**Kick-off: surge arrester box for three-phase panels**

Electrical contractors ask us for a small box that protects 600Y/347 V panels and meter sockets from lightning and switching surges. It hangs outside the panel, in parallel with the load, and its leads go to the three phases and the neutral. We plan 50,000 a year.

**Fit**
- It mounts on a 22.2 mm knockout or in a 1/2 NPT conduit hub. Where the free hole is in a side wall, the status display must still face the front.
- Box at most 105 x 85 x 80 mm, without its mounting parts. Complete unit at most 1.2 kg.
- At least 500 mm of lead beyond the mounting. The panel's terminals take 14 to 8 AWG.

**Electrical duty**
- One 8/20 microsecond surge of 30 kA on each phase, also on all three at once.
- At most 3,000 V from phase to neutral at 10 kA, with the leads cut to 150 mm.
- It rides out 660 V from phase to neutral when a neutral is lost.
- A worn or shorted phase disconnects itself safely, on supplies of up to 200 kA fault current. The other phases stay protected, and the user can see from outside which phase is gone.
- Standing loss at most 1.5 W.

**Surroundings**
- Outdoors, -35 to +55 C, hosed down (IP66).
- A person may lean on it: 150 N sideways at the far edge.
- Each lead takes the standard 89 N pull.

**Cost.** Factory cost at most 35 US dollars.

**Means.** We assemble, solder, pot and test in house and have a toolroom. Our regular suppliers cover machining, castings in several metals, sheet metal, presswork, plastics and rubber, extrusions, springs, cable, circuit boards, plating, painting and printing.

# The design

## What the surge and the fault ask

The unit carries almost no current until it carries thousands of amperes. Two numbers size the copper:

- **Surge.** 30 kA at 8/20 microseconds acts for about 12.5 microseconds at its peak: 30,000² x 12.5e-6 = 11,000 A²s a phase. With all three phases at once the neutral sees 90 kA, or 101,000 A²s.
- **Fault.** A shorted phase must open at up to 200 kA, yet its fuse must ignore the surge.

Mechanically, the whole box hangs on one thread, and a hand at its far edge has a long lever.

## Three phases in a small, heavy box

A zinc oxide varistor clamps each phase to neutral. The lost-neutral case of 660 V leads to a 680 V type, rated 40 kA. A higher rating would only raise the voltage that it lets through.

| Choice | Taken | Alternative | Why it loses |
|---|---|---|---|
| Varistors, 37 mm square, 10 thick | on edge, 26 mm apart | flat in a row | 3 x 37 = 111 mm, over the 105 limit |
| Fault protection | punched strips in sand | bought fuse cartridges | three surge-proof 600 V cartridges take too much of 35 dollars |
| Filling | quartz sand | resin throughout | resin chars in an arc; sand melts to glass and cools it |
| Closing | welded | screws and gasket | nothing inside can be serviced, so the joint is only a leak path |
| Side-wall mounting | separate elbow | second box with a side outlet | a second set of moulds for the same circuit |

Mass keeps the box well inside its size limits. At 105 x 85 x 80 mm it would hold some 0.51 l of sand, about 0.82 kg, and the unit would reach 1.5 kg. The body is therefore 92 x 76 x 67 mm and takes 0.3 l.

The depth adds up from the front. The board's underside is at 10.5 mm, the varistors end at 52.1, the leads cross between 57.5 and 61.5, and the thickened back plate begins at 62.8.

## A fuse that ignores lightning

Each copper strip is 9 x 0.3 mm. Five rows of three 2 mm holes leave 0.9 mm² at each row. Copper melts at about 75,000 A²s per mm⁴, so the necks go at 0.9² x 75,000 = 61,000 A²s, over five times the surge. Five necks in series make five arcs to share the voltage.

The strip slopes for 27 mm from the top of a tall terminal to the board. It is soldered straight onto that terminal, so no track carries current ahead of a fuse. A window in the board takes away the laminate between the strip's ends. Moulded partitions rise 4.4 mm above the terminals and give each strip its own chamber.

The strip is too slow for a worn varistor that merely leaks. A 139 C thermal cutoff, glued to each varistor's face, opens that branch.

## Showing which phase is gone

A lamp across each varistor goes out when its fuse or cutoff opens. A high-brightness lamp runs on about 1.1 mA: 3 x 347 V x 1.1 mA = 1.1 W.

The lamps, which are not drawn, sit under the board. A clear lens with a light pipe fills each window, and a 3 mm sponge ring, squeezed to 2 mm, keeps the sand out.

## One nipple for leads, seal and load

The nipple has a straight 1/2-14 thread, 20.8 mm outside, which passes the knockout and enters the hub. Four 12 AWG leads, 4 mm over the insulation, share its 12.5 mm bore with 0.8 mm of resin between neighbours. Four 10 AWG leads of about 4.8 mm would need 11.6 mm even when touching, which leaves gaps of under 0.3 mm for the resin.

A rubber dam spaces the leads, and 12 mm of epoxy above it seals and anchors them. The bore widens inward by half a degree a side, so a pull outward wedges the plug.

With the elbow fitted, 150 N at the far edge acts 77.5 mm from the elbow's mouth: 11.6 N·m. The nipple's section there, 18.4 mm at the thread's root over a 12.65 bore, has a modulus of 475 mm³, which gives 24 MPa. A larger bore for thicker leads would eat into this.

The elbow itself is iron. The same push puts 48 MPa on the relief behind its outlet thread, too much for a notched plastic. Two locknuts jam it once it points the right way. Its outlet leg carries the shoulder 49 mm from the nipple's axis, 3 mm past the body's side. With a leg 30 mm shorter the body would reach 27 mm past the shoulder, and a wall that runs more than 38 mm forward of the hole would foul it.

## Materials and processes at 50,000 a year

| Piece | Material | Process | What it asks |
|---|---|---|---|
| Housing | PC V0, black | injection moulding | 1.5 degree draft, partitions tapering to 1.3 mm |
| Back plate | PC V0, black | injection moulding, two slides | weld ridge, bore drafted inward |
| Lenses (3) | PC V0, clear | injection moulding | weld ridge under the flange |
| Board | FR4, 4 oz copper | etched, drilled, routed | rounded windows |
| Fuse strips (3) | copper, silver plated | progressive die | shoulders that set the height |
| Line terminals (3) | brass, tinned | progressive die | crimp barrel curled at an edge |
| Neutral bar | copper, tinned | progressive die | same barrel |
| Dam | EPDM | compression moulding | chamfered rims |
| Plug | epoxy | poured | nipple upright |
| Elbow | ductile iron, zinc plated | sand cast, turned, threaded | a core for the bent throat |
| Throat liner | PA6 | injection moulding, two slides | ramped barb |
| Label, lamp gaskets (3) | polyester film, silicone sponge | die cut, the label printed first | rounded or round outlines |

PC insulates, so the case needs no earth lead, and it welds to itself. Varistors, cutoffs, lamps with their resistors and diodes, two push nuts, two locknuts, a sealing washer, lead wire and sand are bought.

## Building it round the leads

1. Weld the lenses into the housing.
2. Glue lamps, resistors and diodes under the board. Fit terminals, neutral bar, fuse strips, varistors and cutoffs from above, and wave solder in one pass.
3. Crimp and solder the bent leads in their barrels, and solder the fuses to their terminals.
4. Stick on the lamp gaskets, lower the board over the partitions and press on the push nuts.
5. Fill with sand to above the partitions, shake, pass the back plate over the leads and weld it.
6. Top up the sand through the nipple, slide the dam down the leads and pour the plug.
7. Test, apply the label, snap the liner into the elbow, and screw on locknuts and elbow over the free leads. Pack the sealing washer with the unit.

## Check against the brief

| Target | Verdict |
|---|---|
| Knockout and hub | knockout met: 20.8 mm thread in 22.2 mm, though with the elbow the installer must add a locknut inside the panel; hub missed: the straight thread binds about 2.4 mm into a tapered one, (19.77 - 19.62) x 16, so the box stands off and hangs on little more than one turn |
| Display to the front from a side wall | met: the elbow's shoulder stands 49 - 46 = 3 mm past the body's side |
| Box size | met: 92 x 76 x 67 mm, 69 over the collar |
| 1.2 kg | met: 0.97 kg plus 0.12 kg of leads |
| 500 mm of lead, 14 to 8 AWG | met: 640 mm from the nipple, about 565 beyond the elbow; 12 AWG |
| 30 kA surge | to be tested; on paper the neutral lead warms by about 50 K with all phases at once |
| 3,000 V at 10 kA | to be tested; a 750 V varistor of this size can come close to 3,000 V by itself, before the leads add theirs; the 680 V type, at 3,000 x 680/750 = 2,720 V, leaves 280 V for the leads, whose drop at 10 kA, with the stretch inside the box, is still to be calculated |
| 660 V | met by the varistors (680 V, so by 20 V); lamp circuit to be tested |
| Safe disconnection at 200 kA | to be tested, and with it whether the other phases stay protected: each has its own strip, cutoff and varistor, but they share the neutral lead and the case |
| Lost phase visible | met: one lamp a phase shows that a phase is gone; with three black leads, which phase it is would have to be traced, so the leads are black, red and blue, with the same colours printed beside the lamps, on a white ground as the case is black |
| 1.5 W | met: 1.1 W, and 1.4 W at 10% overvoltage |
| -35 to +55 C, IP66 | to be tested, for the case up to its plug |
| 150 N | missed: the nipple's thread may come close to the yield of PC, see below |
| 89 N lead pull | to be tested: 89 N / (π x 4 x 12 mm) = 0.6 MPa on the bond |
| 35 dollars | not costed, so open until parts, labour and tooling are added up; the stamped fuses and the single box serve it |

Weak spots that I accept or must prove:

- **Nipple thread.** The root's notch may more than double the 24 MPa, close to the yield of PC. In a hub, where the box stands off, the push has a longer lever still: 67 + 19 - 2.4 = 84 mm. The nipple must become a steel one, moulded into the back plate and earthed by the panel, with a tapered 1/2 NPT thread, which the elbow's outlet needs too, to hold in a hub, and with locknuts loose enough to run along it. Its grip in the plate and the locknuts' thread have to be worked out, and its fit in the elbow has to be tried. The model below has neither this nipple nor the tapered thread on the elbow's outlet yet, and both hold up its release.
- **Elbow joints.** Only about 3.7 full turns engage on the nipple. At the panel, the 150 N push can twist the joint with 16 N·m, which friction must hold. The tightening torque that this takes has to be worked out, and tried on a panel, before release.
- **Water.** Straight threads do not seal, so wet sites need sealant on them. As every site is hosed down, the box is to come with a steel-backed sealing washer for the panel's wall, which the model doesn't have yet; the elbow's socket keeps to sealant, as the locknuts' lugs would tear a washer there.
- **Long leads.** Uncut leads add to the let-through voltage; the installer must shorten them.
- **Replacement.** One lost phase means a new unit.

design.py (build123d, millimetres) builds the pieces and their assembly, and ends with product, the parts list, where each made piece names the folder of its shop programs. Its other words: bodies: what moves as one, the first standing still; joins: how the copies of a body hold; flexible: thin and springy; order: each copy with the way it comes from, and how far; show: about six seconds of the product at work; stands: false if it is held, hung or bolted down; mounted: what a wall, door or bench holds; set: formed after fitting; in_place: wound, tied or threaded where it sits; yearly: how many are made in a year; spec: the ratings, loads, sizes and flows of such a product; tools: tool points with their payload; harnesses: wires and cables with their ends, holds and runs, cut to length; fills: oil, gas, sand, potting or vacuum in a vessel, not drawn.

FILE: design.py
"""Three-phase secondary surge arrester, 600Y/347 V, nipple mounted, with a conduit elbow."""
from math import degrees, radians, tan

from build123d import *


# Case: z runs from the lamp face to the nipple
WIDTH, HEIGHT, DEPTH = 92, 76, 67
CORNER_R, FRONT_R, DRAFT = 3, 1, 1.5
WALL, INNER_R, RIB, RIB_DRAFT, ROOT_R = 2.5, 1, 1.5, 0.5, 0.6
PLATE_EDGE, SEAM, EDGE_R = 1.8, 0.4, 0.4
RIDGE_W, RIDGE_ANGLE = 0.8, 75  # energy director for the ultrasonic weld
HUB_T, HUB_D, HUB_FOOT = 4.2, 32, 60  # the plate thickens inside toward the nipple
RIM_W, RIM_H, RIM_PLAY = 1.5, 3, 0.25  # locates the plate
DIMPLE_D, DIMPLE_DEEP, DIMPLE_Y = 6, 0.1, 27  # round mould mark on the back plate
CUP_H = DEPTH - PLATE_EDGE - SEAM
LABEL_W, LABEL_H, LABEL_T, LABEL_R = 78, 62, 0.2, 3
LAMP_X, LAMP_Y = (-16.5, 0, 16.5), -8
LAMPS = [(x, LAMP_Y) for x in LAMP_X]
WINDOW_D, SHROUD_BORE, SHROUD_H = 4.8, 8.5, 6
LENS_D, LENS_PLAY, LENS_FLANGE, LENS_PIPE, LED_ROOM = 7.2, 0.2, 1.5, 4, 1.5
GASKET_D, GASKET_HOLE, GASKET_T = 12.2, 6, 3  # squeezed by a third
POSTS, STUD_D, POST_W = [(-36.7, -12), (36.7, -12)], 3, 9
REST_L, REST_PITCH = 4, 13
PARTITION_X, PARTITION_T, PARTITION_H, PARTITION_SLOT = (-13, 13), 2.2, 49, 3  # between the phases

# Conduit thread 1/2-14 NPSM (ASME B1.20.1: male 20.58 to 20.84 outside, female 18.97 to 19.28 inside), for a 22.2 knockout
THREAD_D, PITCH, TAP_D = 20.8, 1.814, 19.1
NIPPLE_L, COLLAR_D, COLLAR_H = 19, 26, 2
NIPPLE_BORE, MOUTH_R = 12.5, 8
NUT_D, NUT_ROOT, NUT_T, LUGS, LUG_W, LUG_R = 28.5, 25.5, 3, 6, 6.5, 0.7
PLUG_L, DAM_D, DAM_T, DAM_HOLE = 12, 13, 3, 3.8

# Elbow: the socket's face is y = 0, the outlet points to -x
ELBOW_GAP = 10.5  # from the back plate
BAND_D, BAND_L, NECK_D, NECK_L = 28.5, 8, 25.5, 15.5
BEND_R, BEND_D, OUTLET_Y = 21, 23.5, -28
HEX_AF, HEX_BACK, HEX_FACE, OUTLET_X = 26, -44, -49, -62  # the shoulder stands 3 past the case's side, clear of a flat wall
CAST_R, END_CHAMFER = 1.5, 1.2
RELIEF_D, RELIEF_W = 18.3, 1.5  # lets the panel's locknut run up to the shoulder
THROAT_D, THROAT_END, SEAT_D, SEAT_L, LEAD_IN = 14.5, -45, 15, 17.5, 0.5
TAPPED_L, SOCKET_L = 11.5, 14.5
FUNNEL_D, FUNNEL_SLOPE = 10, 30  # both bores run into the throat in a cone, so that no square edge meets the leads
LINER_D, LINER_LIP = 18.8, 1.6  # the lip is kept under the smallest bore of a locknut or hub
LINER_BORE, LINER_L, LINER_PLAY, BARB_D, BARB_LAND = 13, 17, 0.2, 15.6, 0.5
GROOVE_D, GROOVE_W, GROOVE_AT = 15.9, 2.5, 14  # for the liner's barb, under the thick shoulder

# Board: one lane a phase, parts placed from the lane's middle
BOARD_W, BOARD_H, BOARD_T, BOARD_R, BOARD_Z = 83, 65, 1.6, 3, 10.5
LANES = (-26, 0, 26)
SLOT, SLOT_Y, SAND_HOLE = (16, 7), 22.5, 10
MOV_W, MOV_T, MOV_Y, MOV_LIFT = 37, 10, -9, 3
TAB_X, TAB_Y, TAB_W, TAB_T, TAB_SLOT = 3, 11, 4, 0.5, (1.1, 5.2)
CUTOFF, CUTOFF_Y, CUTOFF_PITCH, CUTOFF_LEG, CUTOFF_CRANK = (5, 13, 12), 8, 10, 1.6, 7
CUTOFF_X = (MOV_T + CUTOFF[0]) / 2
STUD_HOLE = 3.5
TAIL, HOLE_PLAY = 3, 0.3  # length of all solder legs, and their room in the holes
PUSH_NUT_D, PUSH_NUT_T, PUSH_NUT_H, PUSH_NUT_BITE = 9.7, 0.2, 1.3, 0.12
BOARD_TOP = BOARD_Z + BOARD_T

# Line terminals and neutral bar: blades on two-pin feet, with a crimp barrel for the lead
BLADE_T, BLADE_H, BLADE_Y = 0.8, 7, 30
FOOT_X, FOOT_W, PIN_W, PIN_PITCH, PIN_HOLE = 5.5, 9, 1.6, 5, 2.2
LINE_FOOT_H, BAR_FOOT_H = 28, 4
BARREL_R, BARREL_OPEN_R, BARREL_L = 1.05, 1.4, 7.6  # inside radius as crimped and as stamped; length round the middle
BAR_X = -37.5  # the neutral's barrel stands in the free corner: room for crimper and iron, and its lead keeps 5 off the varistor
BAR_FEET = [lane - BAR_X for lane in LANES]
BARREL_Y = BLADE_Y + BARREL_R + BLADE_T / 2
BARRELS = [*[(lane + FOOT_X, BARREL_Y, BOARD_TOP + LINE_FOOT_H + BLADE_H) for lane in LANES],
           (BAR_X, -BARREL_Y, BOARD_TOP + BAR_FOOT_H + BLADE_H)]  # their mouths: L1, L2, L3, neutral

# Fuse strip: slopes through the sand from the terminal's top to the board; each row of holes leaves 0.9 of its 2.7 mm2
FUSE_W, FUSE_T, FUSE_R, FUSE_LEAN = 9, 0.3, 0.6, 35
FUSE_Y, FUSE_FOOT_H, FUSE_TONGUE, FUSE_SLOT = 14, 5, 7, (7.8, 1)
FUSE_HOLE, FUSE_HOLES, FUSE_ROWS, FUSE_ROW_PITCH = 2, 3, 5, 4.5
FUSE_H, FUSE_RUN = LINE_FOOT_H + BLADE_H, BLADE_Y - FUSE_Y - (BLADE_T + FUSE_T) / 2

# Leads: 12 AWG of 65 tinned strands, UL 1015 (600 V, 105 C); LEAD_L counts from the nipple's end
LEAD_D, LEAD_L = 4, 640
LEAD_BARE, LEAD_Z, LEAD_R = 1, 59.5, 11  # bare over the barrel; they cross varistors and partitions at LEAD_Z, between two bends
LEAD_OFF, LEAD_TWIST = 3.4, 60  # off the nipple's axis, and their twist together round the elbow's bend
LEAD_SPOTS = [(-LEAD_OFF, 0), (0, LEAD_OFF), (LEAD_OFF, 0), (0, -LEAD_OFF)]  # L1, L2, L3, neutral
HANK_AT, HANK_PITCH = (-235, 0), 4.5  # as delivered, the spare length lies in a hank, which the installer cuts off
BACK, FRONT = [0, -1, 0], [0, 1, 0]  # the ways that nipple and lamps face


def sides(inset):
    """The case's width and height at the seam, set in all round."""
    return WIDTH - 2 * inset, HEIGHT - 2 * inset


def drafted_block(inset, radius):
    """The drafted cup, or with inset = WALL the room in it."""
    with BuildPart() as block:
        with BuildSketch(Plane.XY.offset(CUP_H)):
            Rectangle(*sides(inset))
        extrude(amount=inset - CUP_H)
        draft(block.faces().filter_by(Plane.XY, reverse=True), Plane.XY.offset(CUP_H), -DRAFT)
        fillet(block.edges().group_by(Axis.Z)[1], radius)
        fillet(block.faces().sort_by(Axis.Z)[0].edges(), min(FRONT_R, 0.8 * radius))
    return block.part


def make_housing():
    floor = Plane.XY.offset(WALL)
    with BuildPart() as housing:
        add(drafted_block(0, CORNER_R))
        add(drafted_block(WALL, INNER_R), mode=Mode.SUBTRACT)
        with BuildSketch(floor):  # ribs under the board, at the posts and along the walls
            with Locations(*POSTS):
                SlotOverall(POST_W, RIB, rotation=90)
            with Locations(*[(lane, 0) for lane in LANES]), GridLocations(REST_PITCH, BOARD_H, 2, 2):
                Rectangle(RIB, REST_L)
        extrude(amount=BOARD_Z - WALL, taper=RIB_DRAFT)
        with BuildSketch(floor):  # partitions rise through the board and give each fuse its own chamber
            with Locations(*[(x, 0) for x in PARTITION_X]):
                Rectangle(PARTITION_T, HEIGHT / 2 - 0.8 * WALL, align=(Align.CENTER, Align.MIN))
        extrude(amount=PARTITION_H, taper=RIB_DRAFT)
        with BuildSketch(floor):  # shrouds press the lamp gaskets on the board
            with Locations(*LAMPS):
                Circle(SHROUD_BORE / 2 + RIB)
        extrude(amount=SHROUD_H, taper=DRAFT)
        for plane, d, depth in ((floor, SHROUD_BORE, SHROUD_H), (Plane.XY, WINDOW_D, WALL)):
            with BuildSketch(plane):
                with Locations(*LAMPS):
                    Circle(d / 2)
            extrude(amount=depth, taper=-RIB_DRAFT, mode=Mode.SUBTRACT)
        inner_floor = housing.faces().filter_by(Plane.XY).filter_by_position(Axis.Z, WALL - 0.1, WALL + 0.1)[0]
        fillet([edge for wire in inner_floor.inner_wires() for edge in wire.edges()], ROOT_R)
        with BuildPart() as studs:  # for the push nuts
            with Locations(*[(*post, WALL) for post in POSTS]):
                Cone(STUD_D / 2 + 0.15, STUD_D / 2, BOARD_TOP + TAIL - WALL, align=(Align.CENTER, Align.CENTER, Align.MIN))
            chamfer(studs.edges().group_by(Axis.Z)[-1], 0.4)
        with BuildSketch():  # label recess
            RectangleRounded(LABEL_W + 1, LABEL_H + 1, LABEL_R + 0.5)
        extrude(amount=LABEL_T, mode=Mode.SUBTRACT)
    return housing.part


def make_back_plate():
    """Outer face on z = 0."""
    rim = WALL + RIM_PLAY
    with BuildPart() as plate:
        with BuildSketch():
            RectangleRounded(WIDTH, HEIGHT, CORNER_R)
        extrude(amount=-PLATE_EDGE)
        fillet(plate.edges().group_by(Axis.Z)[-1], EDGE_R)
        for side, mode in ((1, Mode.ADD), (-1, Mode.SUBTRACT)):  # the weld ridge's outer and inner flank
            with BuildSketch(-Plane.XY.offset(-PLATE_EDGE)):
                RectangleRounded(*sides((WALL - side * RIDGE_W) / 2), CORNER_R - (WALL - side * RIDGE_W) / 2)
            extrude(amount=SEAM, taper=side * RIDGE_ANGLE / 2, mode=mode)
        with BuildSketch(-Plane.XY.offset(-PLATE_EDGE)):  # locating rim
            RectangleRounded(*sides(rim), CORNER_R)
        extrude(amount=RIM_H, taper=2 * DRAFT)
        with BuildSketch(Plane.XY.offset(-PLATE_EDGE - RIM_H)):
            RectangleRounded(*sides(rim + RIM_W), CORNER_R - RIM_W)
        extrude(amount=PLATE_EDGE + RIM_H - WALL, taper=2 * DRAFT, mode=Mode.SUBTRACT)
        fillet(plate.edges(Select.LAST).group_by(Axis.Z)[-1], ROOT_R)
        Hole(THREAD_D / 2)
        with BuildSketch(Plane.XZ) as nipple:  # hub, collar and nipple, 1/2-14 NPSM; the bore widens inward to wedge the plug
            mouth, root = (NIPPLE_BORE / 2 + (NIPPLE_L + HUB_T) * tan(radians(RIB_DRAFT)), -HUB_T), (THREAD_D / 2, COLLAR_H)
            Polygon(mouth, (HUB_D / 2, -HUB_T), (HUB_FOOT / 2, -WALL), (COLLAR_D / 2, -WALL), (COLLAR_D / 2, COLLAR_H), root,
                    (THREAD_D / 2, NIPPLE_L - END_CHAMFER), (THREAD_D / 2 - END_CHAMFER, NIPPLE_L), (NIPPLE_BORE / 2, NIPPLE_L), align=None)
            for corner, radius in ((root, EDGE_R), (mouth, MOUTH_R)):
                fillet(nipple.vertices().sort_by_distance(corner)[0], radius)
        revolve(axis=Axis.Z)
        with Locations((0, DIMPLE_Y)):
            Hole(DIMPLE_D / 2, DIMPLE_DEEP)
    return plate.part


def make_plug():
    """Resin round the leads, level with the nipple's end on z = 0."""
    with BuildPart() as plug:
        Cone(NIPPLE_BORE / 2 + PLUG_L * tan(radians(RIB_DRAFT)), NIPPLE_BORE / 2, PLUG_L, align=(Align.CENTER, Align.CENTER, Align.MAX))
        with Locations(*LEAD_SPOTS):
            Hole(LEAD_D / 2)
    return plug.part


def make_dam():
    """Grips the bore, spaces the leads and keeps the resin out of the sand; drawn at its free size, its top on z = 0."""
    with BuildPart() as dam:
        Cylinder(DAM_D / 2, DAM_T, align=(Align.CENTER, Align.CENTER, Align.MAX))
        chamfer(dam.edges().filter_by(GeomType.CIRCLE), EDGE_R)
        with Locations(*LEAD_SPOTS):
            Hole(DAM_HOLE / 2)
    return dam.part


def make_lens():
    """Fills a window and leads the light to it; its flange is welded on the floor, z = 0, so pressure in the case seats it."""
    stud, flange, pipe = (WINDOW_D - LENS_PLAY) / 2, LENS_D / 2, LENS_PIPE / 2
    face, top, end = LABEL_T + SEAM - WALL, SEAM + LENS_FLANGE, BOARD_Z - LED_ROOM - WALL
    ridge, slope = (stud + flange) / 2, tan(radians(DRAFT))
    with BuildPart() as lens:
        with BuildSketch(Plane.XZ):
            Polygon((0, face), (stud, face), (stud + (SEAM - face) * slope, SEAM), (flange, SEAM), (flange, top), (pipe, top),
                    (pipe - (end - top) * slope, end), (0, end), align=None)
            with Locations((ridge, SEAM / 2)):
                Trapezoid(RIDGE_W, SEAM, 90 - RIDGE_ANGLE / 2, rotation=180)
        revolve(axis=Axis.Z)
    return lens.part


def make_label():
    with BuildPart() as label:
        with BuildSketch():
            RectangleRounded(LABEL_W, LABEL_H, LABEL_R)
        extrude(amount=LABEL_T)
    return label.part


def make_locknut():
    # as sold, the lugs have a slight twist to bite; drawn flat
    with BuildPart() as nut:
        with BuildSketch() as star:
            with PolarLocations(NUT_ROOT / 2, LUGS):
                Rectangle(LUG_W, LUG_W)
            Circle(NUT_D / 2, mode=Mode.INTERSECT)
            Circle(NUT_ROOT / 2)
            fillet(star.edges().filter_by(GeomType.LINE).vertices(), LUG_R)
        extrude(amount=NUT_T)
        Hole(THREAD_D / 2)  # 1/2-14 NPSM
    return nut.part


def bend(d, end):
    """A round section swept through the elbow's bend and straight along its outlet leg, from the socket's axis to x = end."""
    with BuildPart() as arc:
        with BuildSketch(Plane.XZ.offset(-OUTLET_Y - BEND_R)):
            Circle(d / 2)
        revolve(axis=Axis((-BEND_R, OUTLET_Y + BEND_R, 0), (0, 0, -1)), revolution_arc=90)
        with BuildSketch(outlet(-BEND_R)):
            Circle(d / 2)
        extrude(amount=-BEND_R - end)
    return arc.part


def outlet(x):
    """The plane across the elbow's outlet at x, facing out."""
    return Plane((x, OUTLET_Y, 0), x_dir=(0, 0, -1), z_dir=(-1, 0, 0))


def elbow_body(stock=0):
    """Socket, bend and shoulder as cast, with this much stock on the two faces that are turned."""
    band, neck, flat = BAND_D / 2, NECK_D / 2, HEX_AF / 2
    side = HEX_AF * tan(radians(30))
    ridge = flat + side / 2 * tan(radians(DRAFT))
    with BuildPart() as body:
        with BuildSketch(outlet(HEX_FACE - stock)) as hexagon:  # spanner flats; the two on the parting line are drafted
            Polygon((side, 0), (side / 2, flat), (0, ridge), (-side / 2, flat),
                    (-side, 0), (-side / 2, -flat), (0, -ridge), (side / 2, -flat), align=None)
            fillet(hexagon.vertices().filter_by(lambda v: abs(v.X) > 1), CAST_R)
        extrude(amount=HEX_FACE)
        with BuildSketch(Plane((0, OUTLET_Y, 0))):  # the shoulder's back slopes into the bend
            Polygon((HEX_FACE - stock, 0), (HEX_FACE - 0.8 * stock, flat + 3), (HEX_BACK - 1, flat + 3),
                    (HEX_BACK, flat - 1), (HEX_BACK + 3, flat - 4), (HEX_BACK + 3, 0), align=None)
        revolve(axis=Axis((0, OUTLET_Y, 0), (1, 0, 0)), mode=Mode.INTERSECT)
        with BuildSketch() as socket:
            Polygon((0, 1.4 * stock), (band, stock), (band, -BAND_L), (neck, -BAND_L - 1), (neck, -NECK_L),
                    (neck - 5, -NECK_L - 3), (0, -NECK_L - 3), align=None)
            fillet(socket.vertices().filter_by(lambda v: v.X >= neck and v.Y < 0), CAST_R)
        revolve(axis=Axis.Y)
        add(bend(BEND_D, HEX_FACE + 2))
    return body.part


def funnel_length(d):
    """How far the cone reaches past the end of a bore of this diameter."""
    return (d - FUNNEL_D) / 2 * tan(radians(FUNNEL_SLOPE))


def make_elbow():
    with BuildPart() as elbow:
        add(elbow_body())
        with BuildSketch(outlet(HEX_FACE)):
            Circle(RELIEF_D / 2)
        extrude(amount=RELIEF_W)
        with BuildSketch(outlet(HEX_FACE - RELIEF_W)):  # outlet, 1/2-14 NPSM
            Circle(THREAD_D / 2)
        extrude(amount=HEX_FACE - RELIEF_W - OUTLET_X)
        chamfer(elbow.faces().sort_by(Axis.X)[0].edges(), END_CHAMFER)
        add(bend(THROAT_D, THROAT_END), mode=Mode.SUBTRACT)
        with BuildSketch(outlet(OUTLET_X)):  # the liner's seat
            Circle(SEAT_D / 2)
        extrude(amount=-SEAT_L, mode=Mode.SUBTRACT)
        with BuildSketch(outlet(OUTLET_X + GROOVE_AT)):
            Circle(GROOVE_D / 2)
        extrude(amount=-GROOVE_W, mode=Mode.SUBTRACT)
        for d, length in ((TAP_D, SOCKET_L), (THREAD_D, TAPPED_L)):  # socket, 1/2-14 NPSM
            with BuildSketch(Plane.XZ):
                Circle(d / 2)
            extrude(amount=length, mode=Mode.SUBTRACT)
        for floor, d in ((Plane.XZ.offset(SOCKET_L), TAP_D), (-outlet(OUTLET_X + SEAT_L), SEAT_D)):
            with Locations(floor):
                Cone(d / 2, FUNNEL_D / 2, funnel_length(d), align=(Align.CENTER, Align.CENTER, Align.MIN), mode=Mode.SUBTRACT)
        ends = elbow.faces().sort_by(Axis.X)[0], elbow.faces().sort_by(Axis.Y)[-1]
        chamfer([end.inner_wires()[0].edge() for end in ends], LEAD_IN)
    return elbow.part


def make_liner():
    """The lip stands on z = 0; the sleeve, with a barb all round, points to -z and covers the seat's edges."""
    bore, sleeve = LINER_BORE / 2, (SEAT_D - LINER_PLAY) / 2
    catch, ramp = -GROOVE_AT - LINER_PLAY, LINER_PLAY - GROOVE_AT - GROOVE_W
    with BuildPart() as liner:
        with BuildSketch(Plane.XZ) as section:
            Polygon((bore, LINER_LIP), (bore + 0.15, -LINER_L), (sleeve, -LINER_L), (sleeve, ramp), (BARB_D / 2, catch - BARB_LAND),
                    (BARB_D / 2, catch), (sleeve, catch), (sleeve, 0), (LINER_D / 2, 0), (LINER_D / 2, LINER_LIP), align=None)
            fillet(section.vertices().group_by(Axis.Y)[-1], 1)
            fillet(section.vertices().sort_by_distance((bore, -LINER_L))[0], EDGE_R)  # where the leads enter
        revolve(axis=Axis.Z)
    return liner.part


def make_lamp_gasket():
    """Keeps the sand out of a lamp's window; drawn at its free thickness."""
    with BuildPart() as gasket:
        with BuildSketch():
            Circle(GASKET_D / 2)
        extrude(amount=GASKET_T)
        Hole(GASKET_HOLE / 2)
    return gasket.part


def make_board():
    with BuildPart() as board:
        with BuildSketch():
            RectangleRounded(BOARD_W, BOARD_H, BOARD_R)
        extrude(amount=BOARD_T)
        with BuildSketch():
            with Locations(*POSTS):
                Circle(STUD_HOLE / 2)
            with Locations(*[(x, BOARD_H / 2) for x in PARTITION_X]):
                SlotCenterToCenter(BOARD_H, PARTITION_SLOT, rotation=90)
            with Locations(*[(x, -SLOT_Y) for x in PARTITION_X]):  # let the sand under the board
                Circle(SAND_HOLE / 2)
            with Locations(*[(lane, 0) for lane in LANES]):
                with Locations((0, SLOT_Y)):  # a window between the ends of each fuse
                    SlotOverall(*SLOT)
                with Locations((0, FUSE_Y)):
                    SlotOverall(*FUSE_SLOT)
                with GridLocations(PIN_PITCH, 2 * BLADE_Y, 2, 2):
                    Circle(PIN_HOLE / 2)
                with Locations((CUTOFF_X, CUTOFF_Y)), GridLocations(0, CUTOFF_PITCH, 1, 2):
                    Circle((CUTOFF_LEG + HOLE_PLAY) / 2)
                with Locations((TAB_X, MOV_Y + TAB_Y), (-TAB_X, MOV_Y - TAB_Y)):
                    SlotOverall(*reversed(TAB_SLOT), rotation=90)
        extrude(amount=BOARD_T, mode=Mode.SUBTRACT)
    return board.part


def blade(feet, foot_h, barrel_r=BARREL_R):
    """An upright strip along -x with a foot at each of these distances; its barrel begins at x = 0."""
    length, middle = feet[-1] + FOOT_W / 2, barrel_r + BLADE_T / 2
    with BuildPart() as strip:
        with BuildSketch(Plane.XZ):
            with Locations((-length / 2, foot_h + BLADE_H / 2)):
                Rectangle(length, BLADE_H)
            with Locations(*[(-x, 0) for x in feet]):
                Rectangle(FOOT_W, foot_h, align=(Align.CENTER, Align.MIN))
                with GridLocations(PIN_PITCH, 0, 2, 1):
                    Rectangle(PIN_W, TAIL, align=(Align.CENTER, Align.MAX))
        extrude(amount=BLADE_T / 2, both=True)
        revolve(strip.faces().sort_by(Axis.X)[-1], Axis((0, middle, 0), (0, 0, 1)), degrees(BARREL_L / middle))
    return strip.part


def make_line_terminal():
    return blade([FOOT_X], LINE_FOOT_H)


def make_neutral_bar():
    return blade(BAR_FEET, BAR_FOOT_H)


def make_fuse_strip():
    """Its shoulders stand on the board's top, z = 0; its upper end lies on the terminal."""
    rise = FUSE_RUN / tan(radians(FUSE_LEAN))
    with BuildPart() as fuse:
        with BuildLine(Plane.YZ):
            FilletPolyline((0, -TAIL), (0, FUSE_FOOT_H), (FUSE_RUN, FUSE_FOOT_H + rise), (FUSE_RUN, FUSE_H), radius=FUSE_R + FUSE_T / 2)
        with BuildSketch(Plane.XY.offset(-TAIL)):
            Rectangle(FUSE_W, FUSE_T)
        sweep()
        with GridLocations(FUSE_W, 0, 2, 1):
            Box(FUSE_W - FUSE_TONGUE, 2 * FUSE_T, TAIL, align=(Align.CENTER, Align.CENTER, Align.MAX), mode=Mode.SUBTRACT)
        with BuildSketch(Location((0, FUSE_RUN / 2, FUSE_FOOT_H + rise / 2), (90 - FUSE_LEAN, 0, 0))):
            with GridLocations(FUSE_W / FUSE_HOLES, FUSE_ROW_PITCH, FUSE_HOLES, FUSE_ROWS):
                Circle(FUSE_HOLE / 2)
        extrude(amount=FUSE_T, both=True, mode=Mode.SUBTRACT)
    return fuse.part


def make_varistor():
    """A coated square disc about the origin, with a shouldered tab from each face."""
    with BuildPart() as varistor:
        with BuildSketch(Plane.YZ):
            RectangleRounded(MOV_W, MOV_W, 4)
        extrude(amount=MOV_T / 2, both=True)
        fillet(varistor.faces().filter_by(Axis.X).edges(), 1.5)
        with Locations(*[(side * TAB_X, side * TAB_Y, -MOV_W / 2) for side in (-1, 1)]):
            Box(TAB_T, TAB_W + 2, MOV_LIFT, align=(Align.CENTER, Align.CENTER, Align.MAX))
            Box(TAB_T, TAB_W, MOV_LIFT + TAIL, align=(Align.CENTER, Align.CENTER, Align.MAX))
    return varistor.part


def make_thermal_cutoff():
    """Its legs are cranked to bring the body onto the varistor's face; the board's top is z = 0."""
    middle = MOV_LIFT + MOV_W / 2
    with BuildPart() as cutoff:
        with Locations((0, -CUTOFF_CRANK, middle)):
            Box(*CUTOFF)
        for y in (-CUTOFF_PITCH / 2, CUTOFF_PITCH / 2):
            with BuildLine(Plane.YZ):
                FilletPolyline((y, -TAIL), (y, 5), (y - CUTOFF_CRANK, 13), (y - CUTOFF_CRANK, middle), radius=2)
            with BuildSketch(Plane((0, y, -TAIL))):
                Circle(CUTOFF_LEG / 2)
            sweep()
    return cutoff.part


def make_push_nut():
    """Six sprung teeth, drawn as they bite into the stud."""
    bite, knee, rim = STUD_D / 2 - PUSH_NUT_BITE, STUD_D, PUSH_NUT_D / 2
    with BuildPart() as nut:
        with BuildSketch(Plane.XZ):
            Polygon((bite, PUSH_NUT_H - PUSH_NUT_T), (knee, 0), (rim, 0), (rim, PUSH_NUT_T), (knee, PUSH_NUT_T), (bite, PUSH_NUT_H), align=None)
        revolve(axis=Axis.Z)
        with PolarLocations(0, 3):
            Box(2 * knee, PUSH_NUT_T, 3 * PUSH_NUT_H, mode=Mode.SUBTRACT)
    return nut.part


def in_case(x, y, z, turn=0):
    """From the case's coordinates to the product's."""
    return Location((0, DEPTH, HEIGHT / 2), (90, 0, 0)) * Location((x, y, z), turn)


def hank(radius, angle, pitch=HANK_PITCH):
    """Points on a lead that winds down to the floor through this angle."""
    return [(Pos(*HANK_AT, LEAD_D / 2 + pitch * (angle - turn) / 360) * Rot(Z=-turn) * Pos(0, -radius)).position for turn in range(0, angle + 1, 30)]


def lead(n, net, colour, loose):
    """One lead: from its barrel in an S over the varistors, through dam and plug, round the elbow's bend, and along the loose points."""
    (x, y, mouth), (u, v) = BARRELS[n], LEAD_SPOTS[n]
    barrel, *corners, plug = [in_case(*at).position for at in ((x, y, mouth), (x, y, LEAD_Z), (u, v, LEAD_Z), (u, v, DEPTH + NIPPLE_L - PLUG_L / 2))]
    inside = FilletPolyline(barrel, *corners, plug, radius=LEAD_R)
    radius = ELBOW_GAP - OUTLET_Y - NIPPLE_L
    in_elbow = [Pos(-radius, -NIPPLE_L, HEIGHT / 2) * Rot(Z=-90 * t) * Pos(radius, 0) * Rot(Y=-LEAD_TWIST * t * t) * Pos(u, 0, v)
                for t in (0, 0.25, 0.5, 0.75, 1)]
    in_elbow += [Pos(-run, 0) * in_elbow[-1] for run in (15, 30)]  # straight along the outlet leg
    outside = Spline(plug, *[place.position for place in in_elbow], *loose)
    return {
        "name": f"Lead {net}", "after": CUTOFFS[-1],  # on the soldered board, before it goes into the case
        "ends": {"barrel": {"on": BLADES[n], "by": "solder", "at": barrel, "out": BACK},  # stripped 8, crimped in the barrel, then soldered
                 "panel": {"by": "open", "at": outside @ 1, "out": -(outside % 1)}},  # cut square; the installer shortens and strips it
        "holds": {"potting": {"by": "Potting plug-1", "at": plug, "along": BACK, "after": "Potting plug-1"}},  # seal and strain relief
        "runs": [{"via": ["barrel", round(inside.length) - LEAD_BARE, *corners, "potting"], "dressed": True},  # bent on a jig before it is crimped
                 {"via": ["potting", PLUG_L / 2 + LEAD_L, *[outside @ (k / 100) for k in range(1, 100)], "panel"], "dressed": True}],
        "wires": [[net, "barrel.1", "panel.1", f"AWG12 {colour} 600 V", 0.0011]],
    }


if __name__ == "__main__":
    terminal, fuse, varistor, cutoff = make_line_terminal(), make_fuse_strip(), make_varistor(), make_thermal_cutoff()
    lens, gasket, push_nut, locknut = make_lens(), make_lamp_gasket(), make_push_nut(), make_locknut()
    assembly = Compound(children=[
        in_case(0, 0, 0) * make_housing(),  # Housing-1
        in_case(0, 0, 0) * make_label(),  # Label-1
        *[in_case(*lamp, WALL) * lens for lamp in LAMPS],  # Lens
        in_case(0, 0, BOARD_Z) * make_board(),  # Board-1
        *[in_case(lane, FUSE_Y, BOARD_TOP) * fuse for lane in LANES],  # Fuse strip
        *[in_case(lane + FOOT_X, BLADE_Y, BOARD_TOP) * terminal for lane in LANES],  # Line terminal
        in_case(BAR_X, -BLADE_Y, BOARD_TOP, 180) * make_neutral_bar(),  # Neutral bar-1
        *[in_case(lane, MOV_Y, BOARD_TOP + MOV_LIFT + MOV_W / 2) * varistor for lane in LANES],  # Varistor
        *[in_case(lane + CUTOFF_X, CUTOFF_Y, BOARD_TOP) * cutoff for lane in LANES],  # Thermal cutoff
        *[in_case(*lamp, BOARD_Z - GASKET_T) * gasket for lamp in LAMPS],  # Lamp gasket
        *[in_case(*post, BOARD_TOP) * push_nut for post in POSTS],  # Push nut
        in_case(0, 0, DEPTH) * make_back_plate(),  # Back plate-1
        in_case(0, 0, DEPTH + NIPPLE_L - PLUG_L) * make_dam(),  # Potting dam-1
        in_case(0, 0, DEPTH + NIPPLE_L) * make_plug(),  # Potting plug-1
        *[in_case(0, 0, DEPTH + ELBOW_GAP - n * NUT_T, 90) * locknut for n in (2, 1)],  # Locknut
        Location((0, -ELBOW_GAP, HEIGHT / 2)) * make_elbow(),  # Elbow-1
        Location((OUTLET_X, OUTLET_Y - ELBOW_GAP, HEIGHT / 2), (0, -90, 0)) * make_liner(),  # Throat liner-1
    ])


def copies(name, count):
    return [f"{name}-{n + 1}" for n in range(count)]


def thread(male, start, end):
    return {"male": male, "d": THREAD_D, "pitch": PITCH, "from": start, "to": end}


FUSES, VARISTORS, CUTOFFS = copies("Fuse strip", 3), copies("Varistor", 3), copies("Thermal cutoff", 3)
BLADES, PUSH_NUTS = copies("Line terminal", 3) + ["Neutral bar-1"], copies("Push nut", 2)
LENSES, GASKETS = copies("Lens", 3), copies("Lamp gasket", 3)
NIPPLE_THREAD = thread(True, [0, 0, COLLAR_H], [0, 0, NIPPLE_L])

product = {
    "name": "Three-phase secondary surge arrester, 600 V",
    "yearly": 50000,
    "pieces": {
        "Housing": {"folder": "housing", "material": "PC V0", "finish": "black plastic"},
        "Back plate": {"folder": "back_plate", "material": "PC V0", "finish": "black plastic", "threads": [NIPPLE_THREAD]},
        "Label": {"folder": "label", "material": "polyester film", "finish": "clear"},  # printed beside each lamp with its lead's colour, on white
        "Lens": {"folder": "lens", "material": "PC V0", "finish": "clear"},
        "Board": {"folder": "board", "material": "FR4", "finish": "green plastic"},
        "Lamp gasket": {"folder": "lamp_gasket", "material": "foam", "finish": "black rubber"},  # silicone sponge
        "Fuse strip": {"folder": "fuse_strip", "material": "copper ETP", "finish": "silver"},
        "Line terminal": {"folder": "line_terminal", "material": "brass C260", "finish": "tin", "set": True},
        "Neutral bar": {"folder": "neutral_bar", "material": "copper ETP", "finish": "tin", "set": True},
        "Potting dam": {"folder": "dam", "material": "rubber EPDM", "finish": "black rubber"},
        "Potting plug": {"folder": "plug", "material": "cast epoxy", "finish": "black plastic"},
        # ferritic as cast, so it is cut without an anneal
        "Elbow": {"folder": "elbow", "material": "ductile iron", "finish": "zinc steel",
                  "threads": [thread(False, [0, 0, 0], [0, -TAPPED_L, 0]), thread(True, [OUTLET_X, OUTLET_Y, 0], [HEX_FACE - RELIEF_W, OUTLET_Y, 0])]},
        "Throat liner": {"folder": "liner", "material": "PA6", "finish": "#1f2f9a plastic"},
        "Locknut": {"bought": "conduit locknut 1/2-14, UL 514B, zinc plated", "material": "steel DC01", "finish": "zinc steel",
                    "threads": [thread(False, [0, 0, 0], [0, 0, NUT_T])]},
        "Varistor": {"bought": "metal oxide varistor 34 mm square, 680 V AC, 40 kA, epoxy coated", "material": "ceramic ZnO varistor",
                     "finish": "blue plastic", "grams": 58},
        "Thermal cutoff": {"bought": "thermal fuse, radial alloy link, 139 C, 690 V, 40 kA surge", "finish": "white plastic", "grams": 3},
        "Push nut": {"bought": "push nut (spring clip) for a 3 mm stud", "material": "spring steel", "finish": "blackened steel", "flexible": True},
    },
    "bodies": {"case": []},
    "joins": [
        ["Back plate-1", "Housing-1", "weld"],  # ultrasonic; the ridge is drawn as moulded, before it melts down by 0.3
        *[[lens, "Housing-1", "weld"] for lens in LENSES],  # likewise
        *[[*pair, "solder"] for pair in zip(FUSES, BLADES)],  # lapped on the terminal, so that no track lies ahead of a fuse
        ["Label-1", "Housing-1", "glue"],
        ["Potting dam-1", "Back plate-1", "press"],
        ["Potting plug-1", "Back plate-1", "glue"],
        ["Throat liner-1", "Elbow-1", "snap"],
        *[[nut, "Housing-1", "clamp"] for nut in PUSH_NUTS],  # the teeth bite into the studs
        *[[part, "Board-1", "solder"] for part in FUSES + BLADES + VARISTORS + CUTOFFS],
        *[[gasket, "Board-1", "glue"] for gasket in GASKETS],  # self-adhesive
        *[[*pair, "glue"] for pair in zip(CUTOFFS, VARISTORS)],
    ],
    "harnesses": [  # four single leads, each with its own hole in dam and plug
        lead(0, "L1", "black", [(-65, -36, 35), (-80, -34, 35.5), (-109, -37, 39), (-137, -40, 39), (-180, -41, 25), *hank(39.5, 570)]),
        lead(1, "L2", "red", [(-65, -34.5, 39.5), (-80, -30.5, 41), (-111, -25, 42), (-144, -20.5, 39), (-180, -23, 26), *hank(30, 750)]),
        lead(2, "L3", "blue", [(-65, -39, 41), (-80, -36.5, 42), (-110, -32, 41), (-142, -26, 37), (-180, -28.5, 25), *hank(35, 630)]),
        lead(3, "N", "white", [(-65, -41, 36), (-86, -36, 31), (-111, -28.5, 22), (-137, -21, 13), (-157, -20, 6), (-195, -45, 2),
                               *hank(60, 210, 0), (-168, 0, 2), (-146, -10, 2), (-126, -19, 2), (-104, -25.5, 2), (-87, -32.5, 2)]),
    ],
    "fills": [{"in": "Housing-1", "of": "quartz sand", "litres": 0.3}],
    "order": [
        {"put": ["Housing-1"]},
        {"put": LENSES, "from": BACK, "travel": 70},
        {"group": "circuit", "steps": [
            {"put": ["Board-1"]},
            {"put": BLADES, "from": BACK, "travel": 10},
            {"put": FUSES, "from": BACK, "travel": 45},
            {"put": VARISTORS, "from": BACK, "travel": 20},
            {"put": CUTOFFS, "from": BACK, "travel": 45},
            {"put": GASKETS, "from": FRONT, "travel": 15}]},
        {"put": ["@circuit"], "from": BACK, "travel": 65},  # wave soldered in one pass, then fitted with its four leads, which a comb holds upright
        {"put": PUSH_NUTS, "from": BACK, "travel": 60},
        {"put": ["Back plate-1"], "from": BACK, "travel": 20},  # down over the leads; the open cup is first filled with sand to over the partitions, and shaken
        {"put": ["Potting dam-1"], "from": BACK, "travel": 20},  # slid down the leads; the sand is first topped up and shaken in through the nipple
        {"put": ["Potting plug-1"], "in_place": "poured"},
        {"put": ["Label-1"], "from": FRONT, "travel": 10},
        {"put": ["Locknut-1"], "from": BACK, "travel": 20},  # nuts and elbow are screwed on over the leads, then jammed
        {"put": ["Locknut-2"], "from": BACK, "travel": 20},
        {"group": "fitting", "steps": [{"put": ["Elbow-1"]}, {"put": ["Throat liner-1"], "from": [-1, 0, 0], "travel": 20}]},
        {"put": ["@fitting"], "from": BACK, "travel": 20},
    ],
    "show": [{"light": False, "seconds": 1.5}, {"light": True, "seconds": 4.5}],
    "stands": False,
    "mounted": ["Elbow-1"],  # the panel's hub or locknut holds it and earths it; the case has no earth lead
    "spec": {
        "volts": 600, "hz": 60,  # 600Y/347 V at 50 or 60 Hz: each branch sees 347 V
        "amps": 0.001, "watts": 1.1, "watts_lost": 1.1,  # the lamps: current a phase, and power of all three
        "ka": 200,
        "ip": 66,
        "use": "outdoor", "celsius": [-40, 65], "ambient": 65, "grams": 970,  # mass with sand and elbow, without leads
        "mates": [["Back plate-1", "1/2 NPT"], ["Elbow-1", "1/2 NPT"]],  # straight NPSM, pitch diameter 19.62, enters such a hub's 19.77 mouth
        "loads": [{"on": "Housing-1", "newtons": 150, "way": [0, 0, -1], "at": [0, CUP_H, HEIGHT - 2]}],  # a hand leans on the far edge
        "swap": {"pull": [1, 0, 0], "grip": "Housing-1", "release": "thread", "live": False, "tools": True},  # the whole unit is replaced
    },
}
